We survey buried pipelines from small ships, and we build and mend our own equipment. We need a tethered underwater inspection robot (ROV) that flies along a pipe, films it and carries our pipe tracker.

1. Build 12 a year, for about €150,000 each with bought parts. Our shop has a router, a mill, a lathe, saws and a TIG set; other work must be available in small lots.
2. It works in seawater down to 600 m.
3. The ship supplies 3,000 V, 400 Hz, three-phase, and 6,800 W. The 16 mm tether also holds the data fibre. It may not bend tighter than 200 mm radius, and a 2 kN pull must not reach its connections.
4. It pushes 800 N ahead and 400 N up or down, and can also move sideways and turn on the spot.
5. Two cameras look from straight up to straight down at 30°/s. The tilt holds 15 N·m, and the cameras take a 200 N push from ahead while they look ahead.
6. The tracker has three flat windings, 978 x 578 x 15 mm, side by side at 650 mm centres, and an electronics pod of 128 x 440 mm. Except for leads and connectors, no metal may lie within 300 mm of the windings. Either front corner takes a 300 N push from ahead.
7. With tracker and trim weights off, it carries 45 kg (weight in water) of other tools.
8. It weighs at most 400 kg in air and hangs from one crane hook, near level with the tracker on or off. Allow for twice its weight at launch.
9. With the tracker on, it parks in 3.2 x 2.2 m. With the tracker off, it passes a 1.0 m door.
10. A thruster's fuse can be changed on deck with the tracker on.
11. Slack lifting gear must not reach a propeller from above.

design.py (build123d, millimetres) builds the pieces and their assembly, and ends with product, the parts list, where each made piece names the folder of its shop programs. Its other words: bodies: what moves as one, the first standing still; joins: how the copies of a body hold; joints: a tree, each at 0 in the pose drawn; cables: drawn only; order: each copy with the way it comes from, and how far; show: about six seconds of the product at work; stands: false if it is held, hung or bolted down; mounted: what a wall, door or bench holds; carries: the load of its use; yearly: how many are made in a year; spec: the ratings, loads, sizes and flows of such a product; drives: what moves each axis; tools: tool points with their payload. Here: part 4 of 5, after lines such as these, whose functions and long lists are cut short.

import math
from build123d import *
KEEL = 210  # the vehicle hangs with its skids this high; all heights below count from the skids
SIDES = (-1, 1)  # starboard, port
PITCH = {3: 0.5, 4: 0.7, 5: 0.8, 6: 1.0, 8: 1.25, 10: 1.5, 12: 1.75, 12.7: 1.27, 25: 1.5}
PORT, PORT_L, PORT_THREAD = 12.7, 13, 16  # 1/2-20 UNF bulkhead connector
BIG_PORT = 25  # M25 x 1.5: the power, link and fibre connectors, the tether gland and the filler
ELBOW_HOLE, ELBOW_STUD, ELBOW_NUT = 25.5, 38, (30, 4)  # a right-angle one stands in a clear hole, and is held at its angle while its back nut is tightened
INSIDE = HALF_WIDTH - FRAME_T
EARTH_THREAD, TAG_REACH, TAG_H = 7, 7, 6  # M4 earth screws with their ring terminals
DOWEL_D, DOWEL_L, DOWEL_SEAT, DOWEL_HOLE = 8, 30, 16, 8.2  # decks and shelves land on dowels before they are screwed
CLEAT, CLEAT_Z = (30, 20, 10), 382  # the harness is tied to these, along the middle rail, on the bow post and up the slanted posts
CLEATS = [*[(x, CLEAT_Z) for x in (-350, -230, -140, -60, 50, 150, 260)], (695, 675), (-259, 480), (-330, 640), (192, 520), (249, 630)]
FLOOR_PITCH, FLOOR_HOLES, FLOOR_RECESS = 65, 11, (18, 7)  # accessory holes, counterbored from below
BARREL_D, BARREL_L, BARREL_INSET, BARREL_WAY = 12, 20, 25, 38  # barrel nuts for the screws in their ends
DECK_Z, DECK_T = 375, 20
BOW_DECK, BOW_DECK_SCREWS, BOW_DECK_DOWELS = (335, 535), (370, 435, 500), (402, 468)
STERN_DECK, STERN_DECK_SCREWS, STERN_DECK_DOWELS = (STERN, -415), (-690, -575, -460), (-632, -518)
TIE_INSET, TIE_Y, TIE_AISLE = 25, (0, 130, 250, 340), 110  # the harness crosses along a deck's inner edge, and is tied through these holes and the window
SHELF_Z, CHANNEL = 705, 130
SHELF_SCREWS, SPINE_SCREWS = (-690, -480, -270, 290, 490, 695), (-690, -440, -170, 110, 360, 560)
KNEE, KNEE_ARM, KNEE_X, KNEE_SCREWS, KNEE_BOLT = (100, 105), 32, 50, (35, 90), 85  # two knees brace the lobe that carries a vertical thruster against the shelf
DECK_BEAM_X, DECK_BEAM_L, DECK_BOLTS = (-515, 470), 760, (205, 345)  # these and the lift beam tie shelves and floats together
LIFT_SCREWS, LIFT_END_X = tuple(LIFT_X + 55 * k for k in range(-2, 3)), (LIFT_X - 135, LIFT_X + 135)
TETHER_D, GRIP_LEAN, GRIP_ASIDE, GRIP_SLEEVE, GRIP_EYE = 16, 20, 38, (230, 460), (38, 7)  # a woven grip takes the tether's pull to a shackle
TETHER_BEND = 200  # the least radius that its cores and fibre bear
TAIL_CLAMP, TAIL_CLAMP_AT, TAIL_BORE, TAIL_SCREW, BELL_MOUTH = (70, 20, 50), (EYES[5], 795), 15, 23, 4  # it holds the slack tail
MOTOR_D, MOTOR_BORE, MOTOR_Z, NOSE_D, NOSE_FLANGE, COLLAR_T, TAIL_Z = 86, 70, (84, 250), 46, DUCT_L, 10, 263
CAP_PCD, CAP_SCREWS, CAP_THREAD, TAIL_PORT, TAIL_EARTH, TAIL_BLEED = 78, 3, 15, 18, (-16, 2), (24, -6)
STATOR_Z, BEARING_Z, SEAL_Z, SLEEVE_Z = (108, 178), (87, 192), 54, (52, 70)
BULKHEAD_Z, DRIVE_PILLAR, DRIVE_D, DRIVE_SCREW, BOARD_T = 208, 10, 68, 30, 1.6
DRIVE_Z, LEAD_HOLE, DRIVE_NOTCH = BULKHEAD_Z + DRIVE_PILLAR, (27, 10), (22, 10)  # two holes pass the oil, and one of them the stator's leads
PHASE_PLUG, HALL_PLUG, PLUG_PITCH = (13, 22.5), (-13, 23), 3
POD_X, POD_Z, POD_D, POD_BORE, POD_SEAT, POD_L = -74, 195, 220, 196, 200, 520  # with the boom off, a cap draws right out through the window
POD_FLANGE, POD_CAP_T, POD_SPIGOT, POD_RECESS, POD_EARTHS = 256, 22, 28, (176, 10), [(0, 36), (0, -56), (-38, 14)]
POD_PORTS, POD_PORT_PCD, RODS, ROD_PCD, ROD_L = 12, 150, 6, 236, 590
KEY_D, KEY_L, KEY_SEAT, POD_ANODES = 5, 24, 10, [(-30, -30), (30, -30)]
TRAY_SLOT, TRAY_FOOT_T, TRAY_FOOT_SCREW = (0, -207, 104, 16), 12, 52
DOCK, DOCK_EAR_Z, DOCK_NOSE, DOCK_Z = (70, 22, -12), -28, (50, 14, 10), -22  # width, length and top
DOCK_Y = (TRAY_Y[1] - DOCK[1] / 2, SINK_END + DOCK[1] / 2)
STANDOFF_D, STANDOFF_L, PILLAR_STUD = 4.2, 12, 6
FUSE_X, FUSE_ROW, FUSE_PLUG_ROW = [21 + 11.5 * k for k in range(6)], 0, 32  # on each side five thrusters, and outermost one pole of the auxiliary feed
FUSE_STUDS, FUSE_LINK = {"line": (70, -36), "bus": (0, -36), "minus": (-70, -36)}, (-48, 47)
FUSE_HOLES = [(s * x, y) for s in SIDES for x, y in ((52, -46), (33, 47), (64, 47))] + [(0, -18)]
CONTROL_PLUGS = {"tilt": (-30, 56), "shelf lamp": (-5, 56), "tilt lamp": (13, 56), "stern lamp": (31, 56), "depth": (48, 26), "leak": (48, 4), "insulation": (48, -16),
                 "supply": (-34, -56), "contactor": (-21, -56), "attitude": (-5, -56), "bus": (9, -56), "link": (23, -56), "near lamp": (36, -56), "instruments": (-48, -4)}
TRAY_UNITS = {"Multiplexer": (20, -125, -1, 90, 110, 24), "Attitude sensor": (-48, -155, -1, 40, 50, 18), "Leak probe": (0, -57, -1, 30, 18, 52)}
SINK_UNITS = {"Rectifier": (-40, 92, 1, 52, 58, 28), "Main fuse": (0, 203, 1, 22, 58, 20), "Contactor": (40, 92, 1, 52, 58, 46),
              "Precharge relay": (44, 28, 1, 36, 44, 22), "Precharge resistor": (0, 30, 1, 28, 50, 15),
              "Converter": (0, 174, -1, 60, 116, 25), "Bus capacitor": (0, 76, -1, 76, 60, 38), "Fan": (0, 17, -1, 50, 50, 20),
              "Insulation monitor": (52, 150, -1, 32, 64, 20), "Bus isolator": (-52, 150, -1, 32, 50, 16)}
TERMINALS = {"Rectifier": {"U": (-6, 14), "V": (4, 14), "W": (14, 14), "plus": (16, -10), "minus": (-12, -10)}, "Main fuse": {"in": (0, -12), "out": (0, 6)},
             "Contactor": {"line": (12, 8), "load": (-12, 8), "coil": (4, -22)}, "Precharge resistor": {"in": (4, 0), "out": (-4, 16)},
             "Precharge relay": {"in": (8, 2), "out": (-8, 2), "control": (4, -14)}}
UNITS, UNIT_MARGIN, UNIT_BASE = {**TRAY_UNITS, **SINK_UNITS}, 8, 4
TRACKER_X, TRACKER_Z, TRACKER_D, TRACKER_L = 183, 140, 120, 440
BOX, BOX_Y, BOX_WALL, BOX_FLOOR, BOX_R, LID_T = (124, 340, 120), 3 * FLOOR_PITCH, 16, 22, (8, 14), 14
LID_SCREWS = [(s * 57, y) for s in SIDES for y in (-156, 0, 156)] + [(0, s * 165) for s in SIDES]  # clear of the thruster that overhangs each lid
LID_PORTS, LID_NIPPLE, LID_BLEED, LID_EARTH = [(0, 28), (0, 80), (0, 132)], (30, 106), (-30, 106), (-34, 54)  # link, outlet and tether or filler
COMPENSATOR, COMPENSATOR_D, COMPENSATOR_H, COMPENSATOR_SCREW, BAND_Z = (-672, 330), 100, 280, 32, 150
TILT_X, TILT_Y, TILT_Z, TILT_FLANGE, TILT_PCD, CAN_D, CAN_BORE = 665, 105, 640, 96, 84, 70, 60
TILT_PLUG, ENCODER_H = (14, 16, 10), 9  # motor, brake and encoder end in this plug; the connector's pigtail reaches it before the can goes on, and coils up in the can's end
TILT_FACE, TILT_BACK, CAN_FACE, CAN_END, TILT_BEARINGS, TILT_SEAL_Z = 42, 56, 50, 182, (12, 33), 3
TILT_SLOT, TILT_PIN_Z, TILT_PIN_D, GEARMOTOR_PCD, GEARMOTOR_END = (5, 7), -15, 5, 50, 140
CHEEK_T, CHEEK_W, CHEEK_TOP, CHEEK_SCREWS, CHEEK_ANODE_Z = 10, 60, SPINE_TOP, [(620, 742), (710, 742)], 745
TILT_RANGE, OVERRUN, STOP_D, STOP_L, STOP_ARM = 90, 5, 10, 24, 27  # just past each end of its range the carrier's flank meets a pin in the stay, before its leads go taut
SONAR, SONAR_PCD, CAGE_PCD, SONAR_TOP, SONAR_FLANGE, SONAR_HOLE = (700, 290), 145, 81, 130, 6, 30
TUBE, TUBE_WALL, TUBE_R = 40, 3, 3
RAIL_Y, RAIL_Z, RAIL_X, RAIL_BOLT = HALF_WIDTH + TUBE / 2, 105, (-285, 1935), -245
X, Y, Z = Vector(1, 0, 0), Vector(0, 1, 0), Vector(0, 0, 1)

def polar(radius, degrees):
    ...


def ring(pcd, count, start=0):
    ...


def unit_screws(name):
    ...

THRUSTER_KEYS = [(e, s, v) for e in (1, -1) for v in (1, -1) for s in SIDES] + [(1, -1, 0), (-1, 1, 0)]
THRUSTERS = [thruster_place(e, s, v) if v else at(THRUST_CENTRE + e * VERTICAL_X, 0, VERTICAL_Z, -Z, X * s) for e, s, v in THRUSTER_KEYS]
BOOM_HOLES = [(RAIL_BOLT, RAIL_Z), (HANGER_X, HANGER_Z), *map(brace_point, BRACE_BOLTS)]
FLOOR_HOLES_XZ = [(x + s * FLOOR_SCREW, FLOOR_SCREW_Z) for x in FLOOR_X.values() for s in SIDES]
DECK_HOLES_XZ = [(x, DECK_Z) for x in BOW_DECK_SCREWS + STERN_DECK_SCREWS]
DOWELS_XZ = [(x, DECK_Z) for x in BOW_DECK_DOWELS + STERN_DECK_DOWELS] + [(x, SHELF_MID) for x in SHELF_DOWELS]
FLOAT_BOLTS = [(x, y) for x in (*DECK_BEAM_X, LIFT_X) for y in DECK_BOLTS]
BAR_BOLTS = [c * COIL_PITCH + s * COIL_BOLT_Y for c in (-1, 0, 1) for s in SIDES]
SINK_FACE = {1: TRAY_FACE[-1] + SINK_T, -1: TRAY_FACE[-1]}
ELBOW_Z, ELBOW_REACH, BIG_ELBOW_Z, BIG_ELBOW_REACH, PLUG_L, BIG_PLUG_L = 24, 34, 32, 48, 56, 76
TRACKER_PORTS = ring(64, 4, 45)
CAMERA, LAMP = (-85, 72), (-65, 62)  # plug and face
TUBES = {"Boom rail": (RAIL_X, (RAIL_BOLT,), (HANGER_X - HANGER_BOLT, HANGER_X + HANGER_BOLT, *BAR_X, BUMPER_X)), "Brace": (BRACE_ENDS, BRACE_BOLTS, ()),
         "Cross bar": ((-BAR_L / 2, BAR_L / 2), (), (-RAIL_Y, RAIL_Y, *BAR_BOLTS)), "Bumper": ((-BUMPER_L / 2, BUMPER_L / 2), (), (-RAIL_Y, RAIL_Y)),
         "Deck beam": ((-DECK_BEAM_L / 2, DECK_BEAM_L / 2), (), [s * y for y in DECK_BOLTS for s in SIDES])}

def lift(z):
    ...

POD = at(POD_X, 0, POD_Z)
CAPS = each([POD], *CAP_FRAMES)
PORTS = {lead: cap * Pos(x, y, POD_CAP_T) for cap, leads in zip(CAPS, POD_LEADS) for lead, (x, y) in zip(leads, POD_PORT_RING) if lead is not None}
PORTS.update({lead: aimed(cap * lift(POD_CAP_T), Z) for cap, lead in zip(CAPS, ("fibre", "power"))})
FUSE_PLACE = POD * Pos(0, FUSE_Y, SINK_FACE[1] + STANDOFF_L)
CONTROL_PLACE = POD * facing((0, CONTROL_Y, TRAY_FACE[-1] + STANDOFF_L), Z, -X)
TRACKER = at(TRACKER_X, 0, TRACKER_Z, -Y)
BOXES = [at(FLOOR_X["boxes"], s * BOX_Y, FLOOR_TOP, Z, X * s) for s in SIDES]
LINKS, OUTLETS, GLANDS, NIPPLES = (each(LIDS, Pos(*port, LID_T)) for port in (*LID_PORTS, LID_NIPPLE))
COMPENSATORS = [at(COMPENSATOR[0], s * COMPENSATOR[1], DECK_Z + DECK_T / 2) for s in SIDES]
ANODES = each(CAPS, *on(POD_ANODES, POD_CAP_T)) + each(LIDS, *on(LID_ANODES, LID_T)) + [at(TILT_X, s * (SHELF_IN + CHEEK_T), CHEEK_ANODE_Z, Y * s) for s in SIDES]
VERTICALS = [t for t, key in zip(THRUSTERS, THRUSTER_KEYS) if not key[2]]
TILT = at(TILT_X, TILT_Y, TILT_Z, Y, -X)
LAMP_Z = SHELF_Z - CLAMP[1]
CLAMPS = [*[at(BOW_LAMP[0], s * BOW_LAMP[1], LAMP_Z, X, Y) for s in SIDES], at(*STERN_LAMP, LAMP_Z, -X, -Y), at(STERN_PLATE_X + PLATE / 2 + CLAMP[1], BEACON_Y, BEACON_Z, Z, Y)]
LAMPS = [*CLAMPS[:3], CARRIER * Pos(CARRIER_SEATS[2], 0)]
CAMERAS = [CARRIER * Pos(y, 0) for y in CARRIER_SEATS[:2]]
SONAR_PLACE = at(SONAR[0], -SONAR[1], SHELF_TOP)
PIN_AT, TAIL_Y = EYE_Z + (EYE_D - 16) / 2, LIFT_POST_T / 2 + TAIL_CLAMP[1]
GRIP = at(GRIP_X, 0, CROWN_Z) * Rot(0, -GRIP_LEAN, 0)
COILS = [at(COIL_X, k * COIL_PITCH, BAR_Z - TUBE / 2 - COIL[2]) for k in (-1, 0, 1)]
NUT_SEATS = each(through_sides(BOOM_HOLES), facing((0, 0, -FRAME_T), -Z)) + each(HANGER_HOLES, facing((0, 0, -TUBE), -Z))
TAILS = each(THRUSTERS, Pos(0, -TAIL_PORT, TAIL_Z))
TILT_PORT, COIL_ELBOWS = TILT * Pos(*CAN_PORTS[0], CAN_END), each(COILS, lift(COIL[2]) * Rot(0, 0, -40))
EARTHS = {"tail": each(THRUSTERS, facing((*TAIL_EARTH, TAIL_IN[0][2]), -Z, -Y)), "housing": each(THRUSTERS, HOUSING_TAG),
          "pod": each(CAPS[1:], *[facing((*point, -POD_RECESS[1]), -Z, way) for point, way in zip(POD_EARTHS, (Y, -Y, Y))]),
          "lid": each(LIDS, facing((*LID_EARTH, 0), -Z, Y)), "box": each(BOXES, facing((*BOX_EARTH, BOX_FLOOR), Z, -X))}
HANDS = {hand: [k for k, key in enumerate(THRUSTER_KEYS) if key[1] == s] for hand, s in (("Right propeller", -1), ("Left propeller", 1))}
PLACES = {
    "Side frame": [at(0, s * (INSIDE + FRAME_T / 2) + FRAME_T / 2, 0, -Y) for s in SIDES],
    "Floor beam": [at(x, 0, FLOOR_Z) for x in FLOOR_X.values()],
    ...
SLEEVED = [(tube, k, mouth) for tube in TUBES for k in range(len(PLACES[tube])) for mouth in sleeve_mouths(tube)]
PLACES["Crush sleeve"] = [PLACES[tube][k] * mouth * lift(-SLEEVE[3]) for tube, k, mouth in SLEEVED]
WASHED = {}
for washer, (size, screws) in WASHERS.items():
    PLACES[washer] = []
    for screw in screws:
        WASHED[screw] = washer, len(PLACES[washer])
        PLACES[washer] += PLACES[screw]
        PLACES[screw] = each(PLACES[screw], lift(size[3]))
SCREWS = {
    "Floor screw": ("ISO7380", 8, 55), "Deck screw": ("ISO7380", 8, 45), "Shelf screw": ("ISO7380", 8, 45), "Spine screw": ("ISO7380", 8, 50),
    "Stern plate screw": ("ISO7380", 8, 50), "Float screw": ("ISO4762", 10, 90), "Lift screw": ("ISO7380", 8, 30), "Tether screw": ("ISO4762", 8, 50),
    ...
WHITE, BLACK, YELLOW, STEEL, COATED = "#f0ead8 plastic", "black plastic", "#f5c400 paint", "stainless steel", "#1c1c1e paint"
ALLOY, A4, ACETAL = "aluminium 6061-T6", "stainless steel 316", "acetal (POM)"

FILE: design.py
def made(name, material, finish, folder=None, **more):
    return {name: {"folder": folder or name.lower().replace(" ", "_"), "material": material, "finish": finish, **more}}


def bought(name, what, finish=None, grams=None, material=None, **more):
    return {name: {"bought": what, **{k: v for k, v in dict(finish=finish, grams=grams, material=material).items() if v}, **more}}


def thread(d, start, end, male=False):
    return {"male": male, "d": d, "pitch": PITCH[d], "from": list(start), "to": list(end)}


def stud(d=PORT, long=PORT_L):
    return [thread(d, (0, 0, 0), (0, 0, -long), True)]


def tapped(d, points, depth):
    return [thread(d, (x, y, 0), (x, y, depth)) for x, y in points]


GEARMOTOR = "DC gear motor 42 mm 24 V 20 W, 936:1, with holding brake"
MOTOR = "frameless brushless motor 70 x 70, 250 V 600 W, with Hall sensors"
PIECES = {
    **{k: v for n in ("Side frame", "Shelf", "Spine", "Knee", "Stern plate", "Tube clamp", "Rail hanger", "Brace spacer") for k, v in made(n, "PP", WHITE).items()},
    **{k: v for n in ("Bow deck", "Stern deck") for k, v in made(n, "PP", "#b5a98a plastic").items()},
    **{k: v for n in ("Saddle", "Pod clamp", "Tracker clamp") for k, v in made(n, "HDPE", BLACK).items()},
    **{k: v for n in ("Pedestal", "Tether clamp", "Camera carrier", "Carrier cap", "Lamp clamp", "Chassis foot", "Pivot bush") for k, v in made(n, ACETAL, BLACK).items()},
    **{k: v for n in ("Motor housing", "Nose cap", "Tail cap", "Pod tube", "Pod cap", "Tilt nose", "Tilt can", "Tilt cheek", "Tilt stay") for k, v in made(n, ALLOY, COATED).items()},
    **{k: v for n in (*TUBES, "Crush sleeve", "Shear pin") for k, v in made(n, "phenolic laminate", "#1c1c1e plastic").items()},
    **{k: v for n in ("Lift beam", "Lift end", "Lift post", "Lift gusset", "Propeller shaft", "Tilt shaft", "Tilt collar") for k, v in made(n, A4, STEEL).items()},
    **{k: v for n in ("Drive board", "Fuse board", "Control board") for k, v in made(n, "FR4", "green plastic").items()},
    **{k: v for n in ("Port float", "Starboard float", "Float lining") for k, v in made(n, "foam", YELLOW).items()},  # epoxy syntactic foam for 600 m, 0.35 kg/l, as are the trim floats
    **{k: v for n in HANDS for k, v in made(n, "PA12", "#9a9a96 plastic").items()},
    **made("Duct", "PA6", "#333536 plastic"),
    **made("Duct guard", "PA12", BLACK),
    **made("Floor beam", "PP", "#5e5442 plastic"),
    **made("Float insert", "PVC", "grey plastic"),
    **made("Chassis", "aluminium 5052-H32", "aluminium"),
    **made("Power chassis", ALLOY, "aluminium"),
    **made("Junction box", ALLOY, "#1446c8 paint", "box"),
    **made("Transformer box", ALLOY, COATED, "box"),
    **made("Junction lid", ALLOY, "#1446c8 paint", "box_lid"),
    **made("Transformer lid", ALLOY, COATED, "box_lid"),
    **made("Sonar pedestal", ACETAL, "white plastic"),
    **made("Sonar cage", "PA12", "white plastic"),
    **made("Coil former", "PVC", "#1e2020 plastic"),
    **made("Trim float", "foam", "#ebe4cf paint"),
    **{k: v for n, (standard, d, length) in SCREWS.items() for k, v in bought(n, f"{standard} M{d}x{length}", STEEL, material=A4).items()},
    **{k: v for n in ("Tube bolt", "Bar bolt", "Coil bolt", "Foot bolt") for k, v in bought(n, "ISO4017 M{1}x{2}".format(*SCREWS[n]), "white plastic", material="PA6-GF30").items()},  # no metal near the coils
    **{k: v for n in ("Nylon nut", "Foot nut") for k, v in bought(n, "ISO7040 M12", "white plastic", material="PA6-GF30").items()},
    **bought("Foot washer", "large nylon washer M12, 13 x 37 x 3", "white plastic", 3, "PA6"),
    **{k: v for n in ("Pedestal washer", "Propeller washer") for k, v in bought(n, "large washer M8, 8.4 x 24 x 2", STEEL, 6, A4).items()},
    **bought("Hub shim", "shim ring 12 x 24 x 1", STEEL, 3, A4),
    **bought("Bleed screw", "sealing screw M5 x 10, with an O-ring under its head", STEEL, 3, A4, threads=[thread(5, (0, 0, 0), (0, 0, -10), True)]),
    **bought("Barrel nut", "barrel nut M8, 12 x 20", STEEL, 13, A4, threads=[thread(8, (0, -BARREL_D / 2, BARREL_L / 2), (0, BARREL_D / 2, BARREL_L / 2))]),
    **bought("Harness cleat", "cable tie saddle with M8 thread", BLACK, 7, "PA6-GF30", threads=tapped(8, [(0, 0)], CLEAT[2])),
    **bought("Motor strap", "worm-drive band clamp 80-100 mm, 12 wide, coated in clear nylon", STEEL, 35, A4, flexible=True),
    **{k: v for n, high in (("Drive pillar", DRIVE_PILLAR), ("Board pillar", STANDOFF_L)) for k, v in bought(
        n, f"hexagon pillar M3 x {high}, male and female", "brass", high / 6, "brass C360", threads=[thread(3, (0, 0, 0), (0, 0, -PILLAR_STUD), True), thread(3, (0, 0, high), (0, 0, max(1, high - 8)))]).items()},
    **{k: v for n, what in {"Duct washer": "ISO7089 M4", "Frame washer": "ISO7089 M8", "Float washer": "ISO7089 M10", "Boom washer": "ISO7089 M12", "Nut washer": "ISO7089 M12",
                            "Propeller nut": "ISO7040 M8", "Tie rod nut": "ISO7040 M8", "Boom nut": "ISO7040 M12",
                            "Frame dowel": f"ISO2338 {DOWEL_D}x{DOWEL_L}", "Pod dowel": f"ISO2338 {KEY_D}x{KEY_L}", "Tilt stop": f"ISO2338 {STOP_D}x{STOP_L}",
                            "Drive pin": "ISO2338 4x24", "Tilt pin": "ISO2338 5x30", "Tie rod": f"ROD M8x{ROD_L}", "Standoff": f"STANDOFF M3x{STANDOFF_L}"}.items() for k, v in bought(n, what, STEEL, material=A4).items()},
    **bought("Bearing inner ring", "BEARING 6002"),
    **bought("Bearing outer ring", "BEARING 6002"),
    **bought("Motor O ring", "ORING 66x2", material="rubber NBR"),
    **bought("Tilt O ring", "ORING 56x2", material="rubber NBR"),
    **bought("Pod O ring", "ORING 194x3.5", material="rubber NBR"),
    **bought("Lid seal", "O-ring of 2.5 mm NBR cord, spliced", "black rubber", 5, "rubber NBR"),
    **bought("Shaft seal", "radial pressure shaft seal 17 x 28 x 7, short lip, stainless spring, 5 bar at 2000 rpm", "black rubber", 4, "rubber NBR"),
    **bought("Tilt seal", "radial shaft seal 15 x 26 x 7", "black rubber", 4, "rubber NBR"),
    **bought("Seal sleeve", "alumina shaft sleeve 14 x 17 x 18, with a lead-in cone", "white plastic", 4, "ceramic"),
    **bought("Stator", MOTOR, "copper", 1150),
    **bought("Rotor", MOTOR, "steel", 570),
    **bought("Small compensator", "oil compensator 30 ml, 0.5 bar, spring and rolling diaphragm, 1/2-20 UNF", BLACK, 95, threads=stud()),
    # A thruster's plug has other pins and another key than an instrument's, so neither goes in the other's socket
    **{k: v for n, (shape, ways, d, long, grams) in {
        **dict.fromkeys(["Pod connector", "Tilt connector"], ("straight", "8 pins 300 V 5 A", PORT, PORT_L, 80)), "Elbow connector": ("right-angle", "8 pins 300 V 5 A", PORT, PORT_L, 70),
        **dict.fromkeys(["Thruster connector", "Tail connector"], ("straight", "5 pins 600 V 10 A", PORT, PORT_L, 80)),
        "Fibre connector": ("right-angle", "one fibre", BIG_PORT, ELBOW_STUD, 340), "Power connector": ("right-angle", "4 pins 600 V 50 A", BIG_PORT, ELBOW_STUD, 340),
        "Fibre outlet": ("straight", "one fibre", BIG_PORT, PORT_L, 300), "Power outlet": ("straight", "4 pins 600 V 50 A", BIG_PORT, PORT_L, 300),
        "Link connector": ("straight", "4 pins 3.6 kV 5 A", BIG_PORT, PORT_L, 300),
    }.items() for k, v in bought(n, f"subsea bulkhead connector with keyed {shape} plug, {ways}, " + ("1/2-20 UNF" if d == PORT else "M25 x 1.5"), "black rubber", grams, threads=stud(d, long)).items()},
    **bought("Back nut", "lock nut M25 x 1.5, 30 across flats", STEEL, 9, A4, threads=tapped(BIG_PORT, [(0, 0)], ELBOW_NUT[1])),
    **bought("Tilt plug", "latching wire-to-wire plug and socket, 8 ways 3 A, on an adhesive mount", "white plastic", 3),
    **bought("Dock plug", "blind-mate connector with floating insert, plug, 4 contacts 25 A and 10 signal contacts", BLACK, 70),
    **bought("Dock socket", "blind-mate connector with guide funnel, socket, 4 contacts 25 A and 10 signal contacts", BLACK, 50),
    **bought("Earth tag", "ring terminal M4", "brass", 1, "brass C260"),
    **bought("Chassis grommet", "oval grommet 104 x 16 for 2 mm sheet", "black rubber", 4, "rubber EPDM"),
    **bought("Blanking plug", "blanking plug with O-ring, 1/2-20 UNF", STEEL, 35, A4, threads=stud()),
    **bought("Vacuum plug", "vacuum test plug with O-ring, 1/2-20 UNF", STEEL, 45, A4, threads=stud()),
    **bought("Depth sensor", "digital pressure sensor 100 bar, 16 bit, I2C, 5 V, 1/2-20 UNF", STEEL, 110, A4, threads=stud()),
    **bought("Hose nipple", "push-in nipple for 8 mm hose, with O-ring, 1/2-20 UNF", STEEL, 40, A4, threads=stud()),
    **bought("Tether gland", "subsea cable gland M25 x 1.5 for 16 mm", STEEL, 190, A4, threads=stud(BIG_PORT)),
    **bought("Filler plug", "filler plug with O-ring, M25 x 1.5", STEEL, 100, A4, threads=stud(BIG_PORT)),
    **{k: v for n, (what, finish, grams) in {
        "Multiplexer": ("fibre multiplexer, 3 video and 6 serial channels, 24 V 8 W", "aluminium", 300), "Leak probe": ("water leak probe with transistor output, 5 V", BLACK, 20),
        "Attitude sensor": ("nine-axis attitude and heading sensor 24 V 0.5 W", "orange plastic", 70),
    }.items() for k, v in bought(n, what, finish, grams, threads=tapped(4, unit_screws(n), 8)).items()},
    **bought("Rectifier", "three-phase bridge rectifier 800 V 90 A with filter", "aluminium", 220),
    **bought("Main fuse", "bolted fuse 50 A 500 V DC, in its holder", "white plastic", 70),
    **bought("Contactor", "DC contactor 450 V 100 A, coil 24 V", BLACK, 190),
    **bought("Precharge relay", "solid-state DC relay 600 V 7 A, input 24 V", BLACK, 45),
    **bought("Precharge resistor", "aluminium-housed wirewound resistor 150 ohm 50 W", "aluminium", 35),
    **bought("Converter", "isolated DC-DC converter 180-400 V to 24 V 400 W, cooled through its base, with input fuse and three fused outputs", "aluminium", 420),
    **bought("Bus capacitor", "capacitor bank 1400 uF 450 V with bleed resistor", BLACK, 220),
    **bought("Fan", "blower fan 24 V 2 W", BLACK, 60),
    **bought("Insulation monitor", "insulation monitor for unearthed AC and DC systems to 400 V, 24 V 2 W, with alarm contact", "grey plastic", 60),
    **bought("Bus isolator", "isolated RS-485 repeater 3 kV, 24 V 1 W", "grey plastic", 30),
    **bought("Tracker pod", "pipe tracker electronics pod 24 V 70 W", COATED, 7000),
    **bought("Transformer", "three-phase transformer 3000 V to 185 V, 400 Hz, 7.5 kVA", "copper", 10500),
    **bought("Terminal block", "terminal block 4 poles 3.6 kV with fibre splice tray", "grey plastic", 500),
    **bought("Compensator", "oil compensator 1 l, spring and rolling diaphragm", BLACK, 2300, threads=tapped(8, [(0, s * COMPENSATOR_SCREW) for s in SIDES], 18)),
    **bought("Compensator band", "band clamp 100 mm", STEEL, 35, A4),  # closes the compensator round its diaphragm
    **bought("Ballast", "lead trim weight 8.5 kg", "dark grey paint", 8450, threads=tapped(8, [(0, s * FLOOR_PITCH) for s in SIDES], 18)),
    **bought("Anode", "zinc button anode 36 mm", "zinc", 130, "zinc"),
    **bought("Small anode", "zinc button anode 25 mm", "zinc", 36, "zinc"),
    **bought("Tilt gearmotor", GEARMOTOR, "steel", 640),
    **bought("Gearmotor shaft", GEARMOTOR, "steel", 20),
    **bought("Tilt encoder", "absolute multi-turn encoder 30 mm, 5 V", BLACK, 20),
    **bought("Camera", "subsea camera 24 V 4 W", COATED, 480),
    **bought("Camera glass", "subsea camera 24 V 4 W", "clear", 20, "glass"),
    **bought("Lamp", "subsea LED lamp 24 V 40 W", COATED, 420),
    **bought("Lamp glass", "subsea LED lamp 24 V 40 W", "clear", 20, "glass"),
    **bought("Beacon", "acoustic beacon with strobe, own battery", "white plastic", 950),
    **bought("Sonar", "scanning sonar 24 V 5 W", BLACK, 1100),
    **bought("Shackle", "D shackle 2 t", STEEL, 420, A4, threads=[{"male": False, "d": 16, "pitch": 2, "from": [-25.5, 0, 0], "to": [-10.5, 0, 0]}]),
    **bought("Shackle pin", "shackle screw pin M16", STEEL, 120, A4, threads=[{"male": True, "d": 16, "pitch": 2, "from": [0, 0, -33], "to": [0, 0, -53]}]),
    **bought("Shackle packing", "thick washer for M16", STEEL, 24, A4),
    **bought("Lift link", "lifting swivel with master link 2 t", STEEL, 2400, A4),
    **bought("Tether grip", "woven cable grip for 16 mm cable, single eye, 1 t", STEEL, 260, A4),
    **bought("Coil winding", "search coil winding, potted in epoxy with its leads", BLACK, 1900),
    **{k: v for n, grams in (("Trim strap", 18), ("Rail strap", 8)) for k, v in bought(n, "nylon strap 12 mm", BLACK, grams, "PA6", flexible=True).items()},
    **bought("Lanyard", "braided polyester cord 10 mm", "white fabric", 25, "fabric"),
    **bought("Fender", "solid egg fender 120 x 200", "#d8d8d4 plastic", 1450, "TPU"),
}


def named(piece, picks=None):
    return [f"{piece}-{k + 1}" for k in (range(len(PLACES[piece])) if picks is None else picks)]


def share(k, each_has):
    return range(k * each_has, (k + 1) * each_has)


def listed(v):
    return [round(c, 4) for c in v]


def axis(place):
    return Plane(place).z_dir


def put(piece, picks=None, way=Z, travel=60):
    return [{"put": named(piece, picks), "from": listed(way), "travel": travel}]


def fit(piece, picks=None, sign=1, travel=None):
    """Each copy comes in along its own axis, a screw after its washer."""
    ways, picks = {}, range(len(PLACES[piece])) if picks is None else picks
    for k in picks:
        ways.setdefault(tuple(listed(axis(PLACES[piece][k]) * sign)), []).append(k)
    washers = fit(WASHED[piece][0], [WASHED[piece][1] + k for k in picks], travel=None if piece in SCREWS else travel) if piece in WASHED else []
    return washers + [step for way, some in ways.items() for step in put(piece, some, way, travel or (SCREWS[piece][2] + 3 if piece in SCREWS else 16))]


def first(piece, k=0):
    return [{"put": named(piece, [k])}]


def group(name, steps, way, travel):
    return [{"group": name, "steps": steps}, {"put": ["@" + name], "from": listed(way), "travel": travel}]


def landed(name, steps, rise):
    """A group that is lowered beside the starboard frame, and pushed onto it by its dowels."""
    return [{"group": name, "steps": steps}, {"put": ["@" + name], "path": [[0, DOWEL_L - DOWEL_SEAT + 1, 0], [0, 0, rise]]}]


def dowels(*numbers):
    return fit("Frame dowel", [k * len(DOWELS_XZ) + n for k in (0, 1) for n in numbers], travel=DOWEL_SEAT + 2)


def anodes(numbers):
    return fit("Anode", numbers) + fit("Anode screw", numbers, travel=28)


def earth_screws(where, numbers, travel=None):
    """Each with its tag."""
    picks = [PLACES["Earth tag"].index(EARTHS[where][k]) for k in numbers]
    return [step for piece in ("Earth tag", "Earth screw") for step in put(piece, picks, axis(EARTHS[where][numbers[0]]), travel or 16)]


def bearing(k, way, travel):
    return [{"put": named("Bearing inner ring", [k]) + named("Bearing outer ring", [k]), "from": listed(way), "travel": travel}]


def propeller(k):
    return next((hand, numbers.index(k)) for hand, numbers in HANDS.items() if k in numbers)


def thruster_steps(k):
    tail, (hand, n) = axis(THRUSTERS[k]), propeller(k)
    rotor = first("Propeller shaft", k) + put("Rotor", [k], -tail, 180) + bearing(2 * k, -tail, 100) + bearing(2 * k + 1, tail, 15) + put("Seal sleeve", [k], -tail, 70)
    nose = first("Nose cap", k) + put("Motor O ring", [2 * k], tail, 12)
    cap = first("Tail cap", k) + put("Motor O ring", [2 * k + 1], -tail, 12) + earth_screws("tail", [k]) + fit("Tail connector", [k])
    cap += fit("Small compensator", [k]) + fit("Bleed screw", [k]) + fit("Small anode", [k]) + fit("Small anode screw", [k], travel=20)
    n_guard = k - len(THRUSTERS) + len(VERTICALS)
    guard = put("Duct guard", [n_guard], -tail, 35) + fit("Guard screw", share(n_guard, CAP_SCREWS)) if n_guard >= 0 else []
    return (first("Motor housing", k) + put("Stator", [k], -tail, 110) + group(f"rotor {k + 1}", rotor, -tail, 125) + group(f"nose {k + 1}", nose, -tail, 100)
            + fit("Nose cap screw", share(k, CAP_SCREWS)) + put("Shaft seal", [2 * k], -tail, 70) + put("Shaft seal", [2 * k + 1], -tail, 62) + put("Hub shim", [k], -tail, 52)
            + fit("Drive pin", [k], travel=24) + put("Duct", [k], -tail, 80) + fit("Nose screw", share(k, CAP_SCREWS)) + put(hand, [n], -tail, 55) + fit("Propeller nut", [k]) + guard
            + earth_screws("housing", [k], 52) + fit("Drive pillar", share(k, 2), travel=52)
            + put("Drive board", [k], tail, 40) + fit("Drive board screw", share(k, 2), travel=45) + group(f"tail {k + 1}", cap, tail, 20) + fit("Tail screw", share(k, CAP_SCREWS)))


def mount_steps(numbers):
    steps = []
    for k in numbers:
        steps += put("Pedestal", [k], Plane(THRUSTERS[k]).y_dir, 20) + fit("Pedestal screw", share(k, 2))
    for k in numbers:
        steps += group(f"thruster {k + 1}", thruster_steps(k), Plane(THRUSTERS[k]).y_dir, 60) + [{"put": named("Motor strap", share(k, 2)), "in_place": "threaded"}]
    return steps


def pod_steps():
    def units(names, screw):
        return [step for k, name in enumerate(names) for step in fit(name) + fit(screw, share(k, 2), travel=UNITS[name][5] + 12)]

    def foot(k, dock):
        return put("Chassis foot", [k], -Z, 20) + put(dock, travel=20) + fit("Chassis foot screw", share(k, 2))

    near, far = [first("Pod cap", k) + put("Pod O ring", [2 * k + 1], -axis(CAPS[k]), 25) + put("Pod O ring", [2 * k], -axis(CAPS[k]), 15) + anodes(share(k, 2)) + fit(big, travel=ELBOW_STUD + 3) + fit("Back nut", [k], travel=24)
                 for k, big in enumerate(("Fibre connector", "Power connector"))]
    near += (fit("Depth sensor") + fit("Blanking plug", [0, 1]) + fit("Pod connector") + group("chassis", first("Chassis") + fit("Standoff", sign=-1) + fit("Chassis grommet"), Y, 30)
             + fit("Chassis screw") + foot(0, "Dock plug") + units(TRAY_UNITS, "Unit screw") + fit("Control board") + fit("Board screw", range(len(FUSE_HOLES), len(PLACES["Board screw"]))))
    far += (fit("Vacuum plug") + fit("Blanking plug", [2]) + fit("Thruster connector") + earth_screws("pod", range(len(POD_EARTHS))) + put("Power chassis", way=-Y, travel=30)
            + fit("Power chassis screw") + foot(1, "Dock socket") + units(SINK_UNITS, "Module screw") + fit("Board pillar") + fit("Fuse board") + fit("Board screw", range(len(FUSE_HOLES))))
    return (first("Pod tube") + fit("Pod dowel") + group("far cap", far, Y, POD_L / 2 + 30) + group("near cap", near, -Y, POD_L / 2) + fit("Bond screw")
            + fit("Tie rod", travel=ROD_L) + fit("Tie rod nut"))


def box_steps(k):
    box, lid, inside, big, outlet = (("Junction box", "Junction lid", "Terminal block", "Tether gland", "Fibre outlet"),
                                     ("Transformer box", "Transformer lid", "Transformer", "Filler plug", "Power outlet"))[k]
    cover = (first(lid) + earth_screws("lid", [k]) + fit(big) + fit("Hose nipple", [k]) + fit("Bleed screw", [len(THRUSTERS) + 1 + k])
             + anodes(share(len(CAPS) + k, 2)) + fit("Link connector", [k]) + fit(outlet))
    return (first(box) + earth_screws("box", [k], 110) + fit(inside, travel=105) + fit("Mounting screw", share(k, 2), travel=115) + fit("Lid seal", [k]) + group(lid.lower(), cover, Z, 20)
            + fit("Lid screw", share(k, len(LID_SCREWS))))


def instrument(kind, k, way):
    return group(f"{kind.lower()} {k + 1}", [{"put": named(kind, [k]) + named(kind + " glass", [k])}], way, 40)


def lamp_steps(k):
    off = -Plane(CLAMPS[k]).y_dir
    held = instrument("Lamp", k, off) if k < 3 else put("Beacon", way=off, travel=40)
    return put("Lamp clamp", [2 * k], off, 20) + held + put("Lamp clamp", [2 * k + 1], off, 40) + fit("Lamp screw", share(k, 2))


def tilt_steps():
    n = len(THRUSTERS)
    shaft = first("Tilt shaft") + bearing(2 * n, -Y, 55) + bearing(2 * n + 1, Y, 25) + put("Tilt collar", way=Y, travel=12)
    motor = [{"put": ["Tilt gearmotor-1", "Gearmotor shaft-1"]}] + put("Tilt encoder", way=Y, travel=10) + fit("Tilt plug")
    can = first("Tilt can") + fit("Tilt connector") + fit("Bleed screw", [n])  # its pigtail is plugged in while the can is still off
    return (first("Tilt nose") + put("Tilt seal", way=Y, travel=60) + put("Tilt O ring", way=Y, travel=15) + group("tilt shaft", shaft, Y, 90) + group("gearmotor", motor, Y, 20) + fit("Gearmotor screw")
            + group("tilt can", can, Y, 125) + put("Tilt cheek", way=Y, travel=195) + fit("Tilt screw") + fit("Small compensator", [n])
            + put("Camera carrier", way=-Y, travel=30) + fit("Tilt pin", travel=42) + instrument("Camera", 0, Z) + instrument("Camera", 1, Z) + instrument("Lamp", 3, Z)
            + put("Carrier cap", travel=40) + fit("Carrier screw"))


def top_steps(k):
    steps = first("Spine", k) + put("Knee", share(k, 2), Y * SIDES[k], 20) + fit("Knee screw", share(k, 2 * len(KNEE_SCREWS))) + mount_steps([8 + k])
    steps += (group("tilt unit", tilt_steps(), -Z, 130) if k else group("tilt stay", first("Tilt stay") + fit("Tilt stop", travel=STOP_L + 2), -Y, 16)) + fit("Cheek screw", share(k, len(CHEEK_SCREWS)))
    steps += anodes([len(ANODES) - 2 + k]) + put("Shelf", [k], Y * SIDES[k], 20) + fit("Spine screw", share(k, len(SPINE_SCREWS))) + fit("Knee bolt", share(k, 2)) + lamp_steps(k)
    if k:
        return steps + lamp_steps(2)
    return steps + fit("Sonar pedestal") + fit("Sonar screw") + fit("Sonar", travel=105) + fit("Sonar cage", travel=95) + fit("Cage screw")


def float_steps(k):
    hull = ("Starboard float", "Port float")[k]
    return group(hull.lower(), first(hull) + fit("Float insert", share(k, len(FLOAT_BOLTS)), -1, 55) + put("Float lining", [k], -Y * SIDES[k], 20), Z, 260)


def sleeved(tube, k):
    return first(tube, k) + fit("Crush sleeve", [n for n, owner in enumerate(SLEEVED) if owner[:2] == (tube, k)], travel=TUBE)


def boom_steps():
    steps = []
    for k, s in enumerate(SIDES):
        steps += group(f"rail {k + 1}", sleeved("Boom rail", k), Y * s, 60) + put("Tube clamp", [3 * k], Y * s) + put("Rail hanger", [k], Y * s, 70) + fit("Rail bolt", share(k, 2))
        steps += fit("Hanger bolt", share(k, 2)) + put("Brace spacer", share(k, 2), Y * s) + group(f"brace {k + 1}", sleeved("Brace", k), Y * s, 60)
        steps += put("Tube clamp", [3 * k + 1, 3 * k + 2], Y * s) + fit("Brace bolt", share(k, 2))
    for piece in ("Nut washer", "Boom nut"):
        for k, s in enumerate(SIDES):
            steps += [{"put": named(piece, [4 * k, 4 * k + 1]), "path": [[0, -s * 30, 0], [0, 0, -170]]}]
            steps += [{"put": named(piece, [4 * k + n]), "path": [[0, -s * 30, 0], to_window, [0, s * 180, 0]]} for n, to_window in ((2, [-100, 0, 130]), (3, [130, 0, 80]))]
        steps += fit(piece, range(2 * len(BOOM_HOLES), len(NUT_SEATS)), travel=26)
    steps += fit("Shear pin", travel=2 * TUBE + 2) + fit("Foot bolt") + fit("Foot nut", travel=32)
    array = sleeved("Cross bar", 0)
    for k in range(len(COILS)):
        coil = first("Coil former", k) + fit("Elbow connector", [k]) + fit("Coil winding", [k], -1, 20)
        array += group(f"coil {k + 1}", coil, -Z, 20) + fit("Coil bolt", share(k, 2))
    array += group("front bar", sleeved("Cross bar", 1), Z, 20) + fit("Coil bolt", share(1, len(BAR_BOLTS)))
    steps += group("coil array", array, -Z, 60) + fit("Bar bolt") + group("bumper", sleeved("Bumper", 0), -Z, 60) + fit("Tube bolt") + fit("Nylon nut", travel=22)
    return steps + put("Trim float") + [{"put": named(strap), "in_place": "tied"} for strap in ("Trim strap", "Rail strap")] + put("Fender", way=-Z) + [{"put": named("Lanyard"), "in_place": "tied"}]


def side_screws(k):
    return [step for screw in ("Floor screw", "Deck screw", "Shelf screw", "Lift screw") for step in fit(screw, share(k, len(PLACES[screw]) // 2))]


def cleats(k):
    return fit("Harness cleat", share(k, len(CLEATS))) + fit("Harness screw", share(k, len(CLEATS)))


def rigging(k, name, held):
    """A shackle, with what it holds, on the lift post."""
    return (fit("Shackle packing", share(k, 2)) + group(name, first("Shackle", k) + [{"put": [held], "along": f"Shackle-{k + 1}"}], Z, 50) + fit("Shackle pin", [k], travel=56))


LIFT_FRAME = first("Lift beam") + put("Lift post", way=Y, travel=INSIDE) + put("Lift gusset", travel=20) + put("Lift end", [0], -Y, 20) + put("Lift end", [1], Y, 20)
TOP = (first("Stern plate") + lamp_steps(3) + group("starboard top", top_steps(0), -Y, 200) + fit("Stern plate screw", [0, 1]) + group("port top", top_steps(1), Y, 300) + fit("Stern plate screw", [2, 3])
       + fit("Pivot bush") + fit("Pivot screw") + [{"group": "lift frame", "steps": LIFT_FRAME}, {"put": ["@lift frame"], "path": [[0, 0, -30], [-30, 0, 0], [0, 0, -280]]}]
       + put("Tether clamp", [0], Y, 20) + put("Tether clamp", [1], Y, 20) + fit("Tether screw") + rigging(0, "lift rig", "Lift link-1") + rigging(1, "tether rig", "Tether grip-1")
       + [step for k in (0, 1) for step in group(f"deck beam {k + 1}", sleeved("Deck beam", k), -Z, 130)] + float_steps(0) + float_steps(1) + fit("Float screw") + fit("Lift beam screw") + dowels(4, 5))
# The starboard frame lies flat on the bench; all is built onto it, and the port frame closes over the dowels
ORDER = (first("Side frame") + cleats(0) + put("Floor beam", way=Y, travel=20) + put("Barrel nut", travel=26) + fit("Floor screw", share(0, len(FLOOR_HOLES_XZ)))
         + put("Saddle") + fit("Saddle screw") + put("Ballast") + fit("Ballast screw") + group("pod", pod_steps(), Z, 830) + put("Tracker pod", travel=820)
         + put("Pod clamp", travel=130) + put("Tracker clamp", travel=80) + fit("Pod clamp screw")
         + group("junction box", box_steps(0), Z, 850) + group("transformer box", box_steps(1), Z, 850) + fit("Box screw")
         + landed("bow thrusters", first("Bow deck") + dowels(0, 1) + mount_steps(range(4)), 760) + fit("Deck screw", range(len(BOW_DECK_SCREWS)))
         + landed("stern thrusters", first("Stern deck") + dowels(2, 3) + fit("Compensator", travel=45) + fit("Compensator screw") + fit("Compensator band", travel=140) + mount_steps(range(4, 8)), 760)
         + fit("Deck screw", range(len(BOW_DECK_SCREWS), len(DECK_HOLES_XZ))) + landed("top", TOP, 480) + fit("Shelf screw", share(0, len(SHELF_SCREWS))) + fit("Lift screw", share(0, len(LIFT_SCREWS)))
         + group("port frame", first("Side frame", 1) + cleats(1), Y, 20) + side_screws(1) + boom_steps())

AXES = [f"{'bow' if e > 0 else 'stern'} {({1: 'upper', -1: 'lower', 0: 'vertical'})[v]} {('starboard ' if s < 0 else 'port ') * abs(v)}propeller" for e, s, v in THRUSTER_KEYS]
BODIES = {"frame": []}
JOINS = [[copy, "Lift beam-1", "weld"] for copy in (*named("Lift end"), *named("Lift gusset"), "Lift post-1")] + [[copy, "Lift post-1", "weld"] for copy in named("Lift gusset")]  # TIG, all round
for k, name in enumerate(AXES):
    n, (hand, number) = k + 1, propeller(k)
    rings = named("Bearing inner ring", share(k, 2))
    BODIES[name] = [f"{piece}-{n}" for piece in ("Propeller shaft", "Rotor", "Seal sleeve", "Hub shim", "Drive pin", "Propeller washer", "Propeller nut")] + rings + named(hand, [number])
    JOINS += [[f"Stator-{n}", f"Motor housing-{n}", "glue"], [f"Rotor-{n}", f"Propeller shaft-{n}", "glue"], [f"Seal sleeve-{n}", f"Propeller shaft-{n}", "glue"],
              *[[copy, f"Propeller shaft-{n}", "press"] for copy in rings], *[[copy, f"Nose cap-{n}", "press"] for copy in named("Shaft seal", share(k, 2))], [f"Bearing outer ring-{2 * k + 1}", f"Nose cap-{n}", "glue"],
              *[[copy, f"{piece}-{n}", "clamp"] for copy in named("Motor strap", share(k, 2)) for piece in ("Motor housing", "Pedestal")]]
TILT_RINGS = named("Bearing inner ring", share(len(THRUSTERS), 2))
BODIES["cameras"] = ["Tilt shaft-1", "Tilt collar-1", "Gearmotor shaft-1", "Tilt pin-1", "Camera carrier-1", "Carrier cap-1", "Pivot bush-1", "Pivot screw-1", "Lamp-4", "Lamp glass-4",
                     *TILT_RINGS, *named("Carrier screw"), *named("Camera"), *named("Camera glass")]
JOINS += [*[[copy, "Tilt shaft-1", "press"] for copy in (*TILT_RINGS, "Tilt pin-1")], ["Tilt seal-1", "Tilt nose-1", "press"], ["Tilt collar-1", "Tilt shaft-1", "glue"], ["Tilt plug-1", "Tilt encoder-1", "glue"],
          *[[copy, "Tilt stay-1", "press"] for copy in named("Tilt stop")],
          *[[copy, "Chassis-1", "press"] for copy in named("Standoff")],  # they are self-clinching; their heads are left off
          *[[copy, f"{tube}-{k + 1}", "glue"] for copy, (tube, k, _) in zip(named("Crush sleeve"), SLEEVED)],
          *[[copy, ("Starboard float-1", "Port float-1")[k // len(FLOAT_BOLTS)], "glue"] for k, copy in enumerate(named("Float insert"))],
          ["Float lining-1", "Starboard float-1", "glue"], ["Float lining-2", "Port float-1", "glue"], *[[copy, "Pod tube-1", "press"] for copy in named("Pod dowel")],
          *[[copy, member, "press"] for copy, member in zip(named("Frame dowel"), [m for shelf in named("Shelf") for m in ("Bow deck-1", "Stern deck-1", shelf) for _ in SIDES])],
          *[[*pair, "glue"] for pair in zip(named("Coil winding"), named("Coil former"))],
          *[[copy, "Carrier cap-1", "clamp"] for copy in (*named("Camera"), "Lamp-4")],
          ["Tilt encoder-1", "Tilt gearmotor-1", "press"],
          *[[copy, "Pod tube-1", "clamp"] for copy in named("Pod clamp")], *[[copy, "Tracker pod-1", "clamp"] for copy in named("Tracker clamp")],
          *[[*pair, "clamp"] for pair in zip(named("Compensator band"), named("Compensator"))],
          *[[copy, f"{piece}-{k // 2 + 1}", "tie"] for k, copy in enumerate(named("Trim strap")) for piece in ("Trim float", "Boom rail")],
          *[[copy, f"{piece}-{k + 1}", "tie"] for k, copy in enumerate(named("Rail strap")) for piece in ("Side frame", "Boom rail")],
          *[[copy, "Bumper-1", "tie"] for copy in named("Lanyard")],
          ["Lift link-1", "Shackle-1", "linked"], ["Tether grip-1", "Shackle-2", "linked"]]


SHEATH, EARTH, POLES = "grey rubber", "#8fb800 rubber", {1: "red rubber", -1: "black rubber"}


def cable(d, finish, corners, bend=3.5, moving=0):
    """A cable round these corners, with bends of so many diameters; its last points may ride on the cameras."""
    corners = [c.position if isinstance(c, Location) else Vector(c) + Z * KEEL for c in corners]
    ways = [(b - a).normalized() for a, b in zip(corners, corners[1:])]
    points = [(corners[0], ways[0])]
    for corner, before, after in zip(corners[1:], ways, ways[1:]):
        reach = bend * d * math.tan(math.radians(before.get_angle(after)) / 2)
        points += [(corner - before * reach, before), (corner + after * reach, after)] if reach > 0.5 else []
    points.append((corners[-1], ways[-1]))
    points = [p for p, q in zip(points, points[1:]) if (p[0] - q[0]).length > 1] + points[-1:]
    return {"d": d, "finish": finish, "through": [["cameras" if k >= len(points) - moving else "frame", listed(p), listed(way)] for k, (p, way) in enumerate(points)]}


def elbow(place, run, reach=ELBOW_REACH, high=ELBOW_Z):
    """Toward a right-angle plug."""
    return [place * Pos(0, -reach - run, high), place * Pos(0, -reach, high)]


def big_elbow(place, run):
    return elbow(place, run, BIG_ELBOW_REACH, BIG_ELBOW_Z)


def straight(place, run, long=PLUG_L):
    """Toward a straight plug."""
    return [place * lift(long + run), place * lift(long)]


def plug(name):
    return straight(PORTS[name], LANE_Y - POD_L / 2 - POD_CAP_T - PLUG_L)[::-1]


def lead(name, high, *corners, moving=0):
    """A moulded lead that rises so high from its port on the pod; those from the lower ports swing out round the others."""
    x, y, z = plug(name)[1].position - POD.position
    gate = x if z > 30 else math.copysign(110 + 15 * round((19 - z) / 36), x)
    return cable(LEAD_D, "black rubber", [*plug(name), *[POD * Pos(gate, y, z + 0.6 * abs(gate - x))] * (gate != x), (POD_X + gate, y, high), *corners], 3.2, moving)


def post(end, z, aside):
    """On the inner face of a slanted post of the starboard frame, so far from the line of its cleats."""
    (x0, z0), (x1, z1) = CLEATS[-2:] if end > 0 else CLEATS[-4:-2]
    return x0 + (x1 - x0) * (z - z0) / (z1 - z0) + aside, -LANE_Y, z


def wire(*corners, d=4, finish=SHEATH):
    """A sheathed lead of several cores, or a single core, in the pod."""
    return cable(d, finish, [c if isinstance(c, Location) else POD * Pos(*c) for c in corners], 3.2)


def inlet(name, run=52, aside=(0, 0)):
    return [PORTS[name] * Pos(*aside, -(ELBOW_STUD if name in ("fibre", "power") else PORT_L)), PORTS[name] * Pos(*aside, -run)]


def barrel(tag, run=7):
    """Into the barrel of an earth tag."""
    return [tag * Pos(TAG_REACH, 0, TAG_H + run), tag * Pos(TAG_REACH, 0, TAG_H)]


def earth(tag, port, rise, out=3.7, d=2, back=PORT_L):
    """The earth core from the back of a connector to a tag; it turns so far behind the connector's seat."""
    aside = (port.inverse() * tag).position
    aside = Pos(Vector(aside.X, aside.Y).normalized() * out)
    return cable(d, EARTH, [port * aside * lift(-back), port * aside * lift(-rise), *barrel(tag, 3.1 * d)], 3.05)

def down_to(x, y, z, high):
    return [(x, y, high), (x, y, z)]


def unit(name, terminal, high):
    """Down from this height to a terminal on top of a unit."""
    (x, y, _, _, _, tall), (dx, dy) = UNITS[name], TERMINALS[name][terminal]
    return down_to(x + dx, y + dy, SINK_FACE[1] + tall, high)


def flank(name, way, along=0, run=0, z=None):
    """A terminal in the side of a unit that faces this way, after a point so far from it."""
    x, y, _, w, long, _ = UNITS[name]
    end = Vector(x + way.X * w / 2 + abs(way.Y) * along, y + way.Y * long / 2 + abs(way.X) * along, UNDER_Z if z is None else z)
    return [tuple(end + way * run), tuple(end)][not run:]


def dock(half, x, high):
    return down_to(x, DOCK_Y[half], DOCK[2], high)


def onto(place, xy, high):
    """Down onto a plug of a board."""
    return [place * Pos(*xy, high), place * Pos(*xy, BOARD_T + 4)]


def fuse_stud(name, high):
    return onto(FUSE_PLACE, FUSE_STUDS[name], high)


def control(name, high=30, along=0):
    return onto(CONTROL_PLACE * Pos(0, along), CONTROL_PLUGS[name], high)


def slot(x, high, low=None):
    """Down through the grommet in the chassis."""
    return [(x, TRAY_SLOT[1], high), (x, TRAY_SLOT[1], low or UNDER_Z)]


LEAD_D, POWER_D, LINK_D, CORE_D, UNDER_Z, SIGNAL = 8, 14, 10, 5, -54, "blue rubber"
LANE_Y, ON_DECK = INSIDE - CLEAT[2] - LEAD_D, (DECK_T + LEAD_D) / 2
# Supply: 3,000 V 400 Hz three-phase, 1.3 A, down the tether to the junction box, and by the link to the transformer. Breaker and earth leakage trip are on the ship.
# Thruster bus, unearthed: 185 V AC 22 A by the power lead to the rectifier; 250 V DC 26 A through the main fuse and the contactor to the capacitor bank and the fuse board;
#   a 6.3 A fuse for 500 V DC and a lead to each thruster's drive board, which feeds its stator (2.6 A, 5.2 A peak) and reads its Hall sensors. All ten at peak take 52 A, or
#   43 A a phase: plugs, rectifier, contactor and fuse board bear that, and the transformer in its oil does for a moment, but the control board cuts all ten back before they overdraw the ship's 6,800 W. Every core that has
#   only the main fuse ahead of it is of 6 mm2. The bank takes the 48 J of ten braking rotors, and rises to 365 V. The thruster leads carry the RS-485 pair, which the
#   isolator parts from the control board.
# Auxiliary feed: 250 V DC 2 A from the contactor's line terminal, so that it is there with the contactor open, through a 4 A fuse in each pole on the fuse board, to the
#   converter, the insulation monitor and the precharge relay. At power-up the relay fills the bank through 150 ohm (1.7 A, 0.21 s time constant); when the drives report
#   235 V the control board closes the contactor, on 0.5 J, and opens the relay.
# Instrument bus: 24 V 12 A from the isolated converter, for the fan and, through the dock, for the tracker pod, which drives the three coils, and the control board:
#   four fused lamp dimmers, a 1 A fuse and a feed for each camera and the sonar, tilt bridge (0.64 A, which is 15 N m), brake and encoder, contactor coil, precharge relay,
#   isolator, insulation monitor, attitude sensor, multiplexer.
# 5 V 0.2 A from the control board: depth sensor (steps of 3 cm) and leak probe.
# Data: the multiplexer joins the two cameras, the sonar, the tracker and the control board to the fibre, which runs to the junction box and up the tether.
# Earth: from the tether to a screw of its own in each box lid and box, the port pod cap, and each tail cap and motor housing, in 6 mm2 from the transformer box to the pod.
#   Transformer and stators stand on bare metal; the bond screws join the pod's tube and its other cap. The insulation monitor measures to the pod cap by two leads.
# Stop: the stop button on the ship opens the tether's contactor. The control board drops the contactor of the thruster bus on an insulation or leak alarm,
#   and when the data link is lost; it stays alive on the auxiliary feed, and its alarm goes up the fibre and opens the ship's contactor too.
# The leads lie along the middle rails, decks, slanted posts, shelves and deck beams, and are tied there every 150 mm; those of the camera carrier rise from the bow deck in
#   a free loop that pays out as it tilts. Ties, and the slack for lifting a lid or cap, are left off
TAIL_X = TAIL_CLAMP_AT[0]
CABLES = [cable(TETHER_D, "#e8b400 rubber", [GRIP * Pos(0, GRIP_ASIDE, 830), GRIP * Pos(0, GRIP_ASIDE, 185), (TAIL_X, 70, 1000), (TAIL_X, TAIL_Y, 875), (TAIL_X, TAIL_Y, 755), (55, 40, 590), (-80, -185, 465),
                                            (-245, -330, 405), GLANDS[0] * lift(270), GLANDS[0] * lift(-30)], TETHER_BEND / TETHER_D),
          cable(8, SHEATH, [GLANDS[0] * lift(-30), BOXES[0] * Pos(0, LID_PORTS[2][1] - 4, BOX_FLOOR + 36)]),
          cable(LINK_D, "orange rubber", [*straight(LINKS[0], 56, BIG_PLUG_L)[::-1], *straight(LINKS[1], 56, BIG_PLUG_L)], 3.2)]
DECK_EDGES = {1: BOW_DECK, -1: STERN_DECK[::-1]}  # inner and outer


def across(end, side, rank, level=1):
    """The leads lie one over another along a middle rail, and side by side on a deck: gives the corner between, and the x and z of the way across."""
    pitch = LEAD_D + 1
    x, z = DECK_EDGES[end][0] + end * (6 + pitch * (rank % 3)), DECK_Z + level * (ON_DECK + pitch * (rank // 3))
    return (x, side * LANE_Y, DECK_Z + level * (ON_DECK + pitch * (rank % 3))), x, z


for k, (end, side, level) in enumerate(THRUSTER_KEYS):
    t, tail = THRUSTERS[k], straight(TAILS[k], 56 if end > 0 else 42)
    corner, x, z = across(end, 1, (1, 2)[side > 0] if level else 0, level or 1)
    if level:
        aisle, leave = side * (TIE_AISLE - 2 * LEAD_D), min(end * DECK_EDGES[end][1], end * tail[0].position.X - 20) * end
        CABLES.append(lead(k, corner[2], corner, (x, aisle, z), (leave, aisle, z), *tail))
    else:
        CABLES.append(lead(k, corner[2], corner, (x, tail[0].position.Y, z), *tail))
    CABLES += [cable(5, SHEATH, [t * Pos(0, -TAIL_PORT, TAIL_Z - PORT_L), t * Pos(0, -TAIL_PORT, DRIVE_Z + BOARD_T + 4)]),
               *[cable(d, finish, [t * Pos(x, y, STATOR_Z[1] + 8), t * Pos(x, y, DRIVE_Z + rise), *onto(t * lift(DRIVE_Z), xy, rise)], 3.1) for d, finish, x, y, rise, xy in (
                   *[(1.6, "red rubber", -1.5, 23.5 + 2 * n, 21 + 2 * n, (PHASE_PLUG[0] + PLUG_PITCH * (n - 1), PHASE_PLUG[1])) for n in range(3)], (2, SIGNAL, 0, 30.5, 17, HALL_PLUG))],
               earth(EARTHS["tail"][k], TAILS[k], 26), cable(2, EARTH, [*barrel(EARTHS["housing"][k], 16)[::-1], *barrel(EARTHS["tail"][k], 10)], 3.2)]
for k, side in enumerate(SIDES):
    name, d = (("fibre", LEAD_D), ("power", POWER_D))[k]
    rise, lid, box = straight(OUTLETS[k], 78, BIG_PLUG_L), EARTHS["lid"][k], EARTHS["box"][k]
    core, turn = (2, CORE_D)[k], (8, 15.5)[k]
    CABLES += [cable(d, "black rubber", [*big_elbow(PORTS[name], 78)[::-1], (-240, side * 322, 321), (-480, side * 352, rise[0].position.Z - KEEL), *rise], 3.2),
               cable(LEAD_D, "clear", [COMPENSATORS[k] * lift(-36), COMPENSATORS[k] * lift(-70), NIPPLES[k] * lift(65), NIPPLES[k] * lift(30)]),  # oil hose
               cable(5, SHEATH, [LINKS[k] * lift(-PORT_L), LINKS[k] * lift((-92, -38)[k])]),
               earth(lid, LINKS[k], 26, 9), earth(lid, GLANDS[0], 26, 9) if side < 0 else earth(lid, OUTLETS[1], 35.5, 7, CORE_D),
               cable(core, EARTH, [*barrel(lid, turn)[::-1], *barrel(box, BOX[2] - BOX_FLOOR - 2 * TAG_H - turn)], 3.05)]
CABLES += [cable(3, SIGNAL, [OUTLETS[0] * lift(-PORT_L), OUTLETS[0] * lift(-45), BOXES[0] * Pos(0, 5, 80), BOXES[0] * Pos(0, 5, BOX_FLOOR + 20)]),
           *[cable(CORE_D, POLES[-1], [OUTLETS[1] * Pos(x, y, -PORT_L), OUTLETS[1] * Pos(x, y, -38)]) for x, y in ring(10, 3, -30)]]
for rank, (name, place, end, lane) in enumerate((("camera 1", CAMERAS[0], CAMERA[0], -22), ("camera 2", CAMERAS[1], CAMERA[0], -12), ("tilt lamp", LAMPS[3], LAMP[0], 18))):
    corner, x, z = across(1, -1, 5 - rank)
    CABLES.append(lead(name, corner[2], corner, (x, lane, z), (BOW_DECK[1], lane, z), (BOW_DECK[1], lane, 480), (420, lane, 560), (420, place.position.Y, TILT_Z), place * lift(end), moving=1))
UNDER_SHELF, BESIDE_BEAM, UNDER_BEAM = SHELF_Z - LEAD_D, SHELF_Z - TUBE / 2, SHELF_Z - TUBE - LEAD_D
BOW_WAY, STERN_WAY = (x - (TUBE + LEAD_D) / 2 * math.copysign(1, x) for x in DECK_BEAM_X[::-1])
CABLES += [lead("near lamp", 362, post(1, 362, 24), post(1, UNDER_BEAM, 24), (495, -LANE_Y, UNDER_BEAM), *straight(LAMPS[0] * Rot(180, 0, 0), 14, -LAMP[0])),
           lead("sonar", 353, post(1, 353, 33), post(1, UNDER_BEAM - 9, 33), (480, -350, UNDER_BEAM - 9), (560, -262, LAMP_Z), (SONAR[0], -SONAR[1], LAMP_Z), SONAR_PLACE * lift(30)),
           lead("shelf lamp", 371, post(1, 371, -24), post(1, BESIDE_BEAM, -24), (BOW_WAY, -LANE_Y, BESIDE_BEAM), (BOW_WAY, 220, BESIDE_BEAM), (BOW_WAY, 290, UNDER_BEAM),
                (495, 325, UNDER_BEAM), *straight(LAMPS[1] * Rot(180, 0, 0), 14, -LAMP[0])),
           lead("tilt", 380, post(1, 380, -33), post(1, UNDER_SHELF, -33), (BOW_WAY, -LANE_Y, UNDER_SHELF), (BOW_WAY, 250, UNDER_SHELF), (BOW_WAY - 10, LANE_Y, 640),
                (520, LANE_Y, TILT_PORT.position.Z - KEEL), *straight(TILT_PORT, LANE_Y - TILT_Y - CAN_END - PLUG_L)),
           lead("stern lamp", 365, post(-1, BESIDE_BEAM, 24), (STERN_WAY, -LANE_Y, BESIDE_BEAM), (STERN_WAY, 80, BESIDE_BEAM), (STERN_WAY, 135, UNDER_BEAM),
                (-535, 180, UNDER_BEAM), *straight(LAMPS[2] * Rot(180, 0, 0), 24, -LAMP[0])),
           cable(LEAD_D, "black rubber", [*plug("tracker"), (60, -LANE_Y, 118), *[TRACKER * Pos(*TRACKER_PORTS[1], TRACKER_L / 2 + run) for run in (145, 45)]])]
# In the tilt can: motor, brake and encoder to the plug, and from there the pigtail's one and a half turns to the connector
TILT_ENTRY = GEARMOTOR_END + ENCODER_H + 6
CABLES += [*[cable(1.6, finish, [TILT * Pos(x, y, z), TILT * Pos(x, y, TILT_ENTRY), TILT * Pos(x, -TILT_PLUG[1] / 2, TILT_ENTRY)], 3.1) for finish, x, y, z in (
               (POLES[1], -1.5, -17.5, GEARMOTOR_END), (POLES[-1], 1.5, -17.5, GEARMOTOR_END), (SHEATH, 4.5, -17, GEARMOTOR_END), (SIGNAL, -4.5, -13, GEARMOTOR_END + ENCODER_H))],
           cable(3, SHEATH, [TILT_PORT * lift(-PORT_L), TILT_PORT * lift(-PORT_L - 10), *[TILT * Pos(*polar(27, -90 - 60 * k), TILT_ENTRY + 4 - 0.55 * k) for k in range(10)],
                             TILT * Pos(0, TILT_PLUG[1] / 2, TILT_ENTRY - 1)], 3.1)]
for k, (port, run) in enumerate(((2, 150), (3, 95), (0, 80))):
    y, z, coil = -RAIL_Y + TUBE / 2 + 6, RAIL_Z + 10 * (k - 1), COILS[k].position.Y
    over = [(640, y, z), (1000, y, z), (1010, coil - 60, 56), (1150, coil - 20, 56)] if k else [(620, -440, 66), (760, -468, 92), (945, -480, 100), (990, -610, 80), (1130, -680, 56)]
    CABLES.append(cable(LEAD_D, "#606264 rubber", [*[TRACKER * Pos(*TRACKER_PORTS[port], TRACKER_L / 2 + r) for r in (45, run)], (235, -350 + 18 * k, 95), (540, -350 + 10 * k, 95), *over, *elbow(COIL_ELBOWS[k], 80)]))

# On the power chassis
for k in range(len(THRUSTERS)):
    x, _, z = PORTS[k].position - POD.position
    s, rank = round(math.copysign(1, x)), round((72 - z) / 31)
    beside = ([], [], [], [(s * 62, 238, 34)], [(s * 81, 238, -33), (s * 82, 237, 14)])[rank]
    CABLES.append(wire(*inlet(k, (71, 71, 47, 42, 42)[rank]), *beside, *onto(FUSE_PLACE, (s * FUSE_X[rank], FUSE_PLUG_ROW), (40, 40, 39, 54, 34)[rank]), d=5))
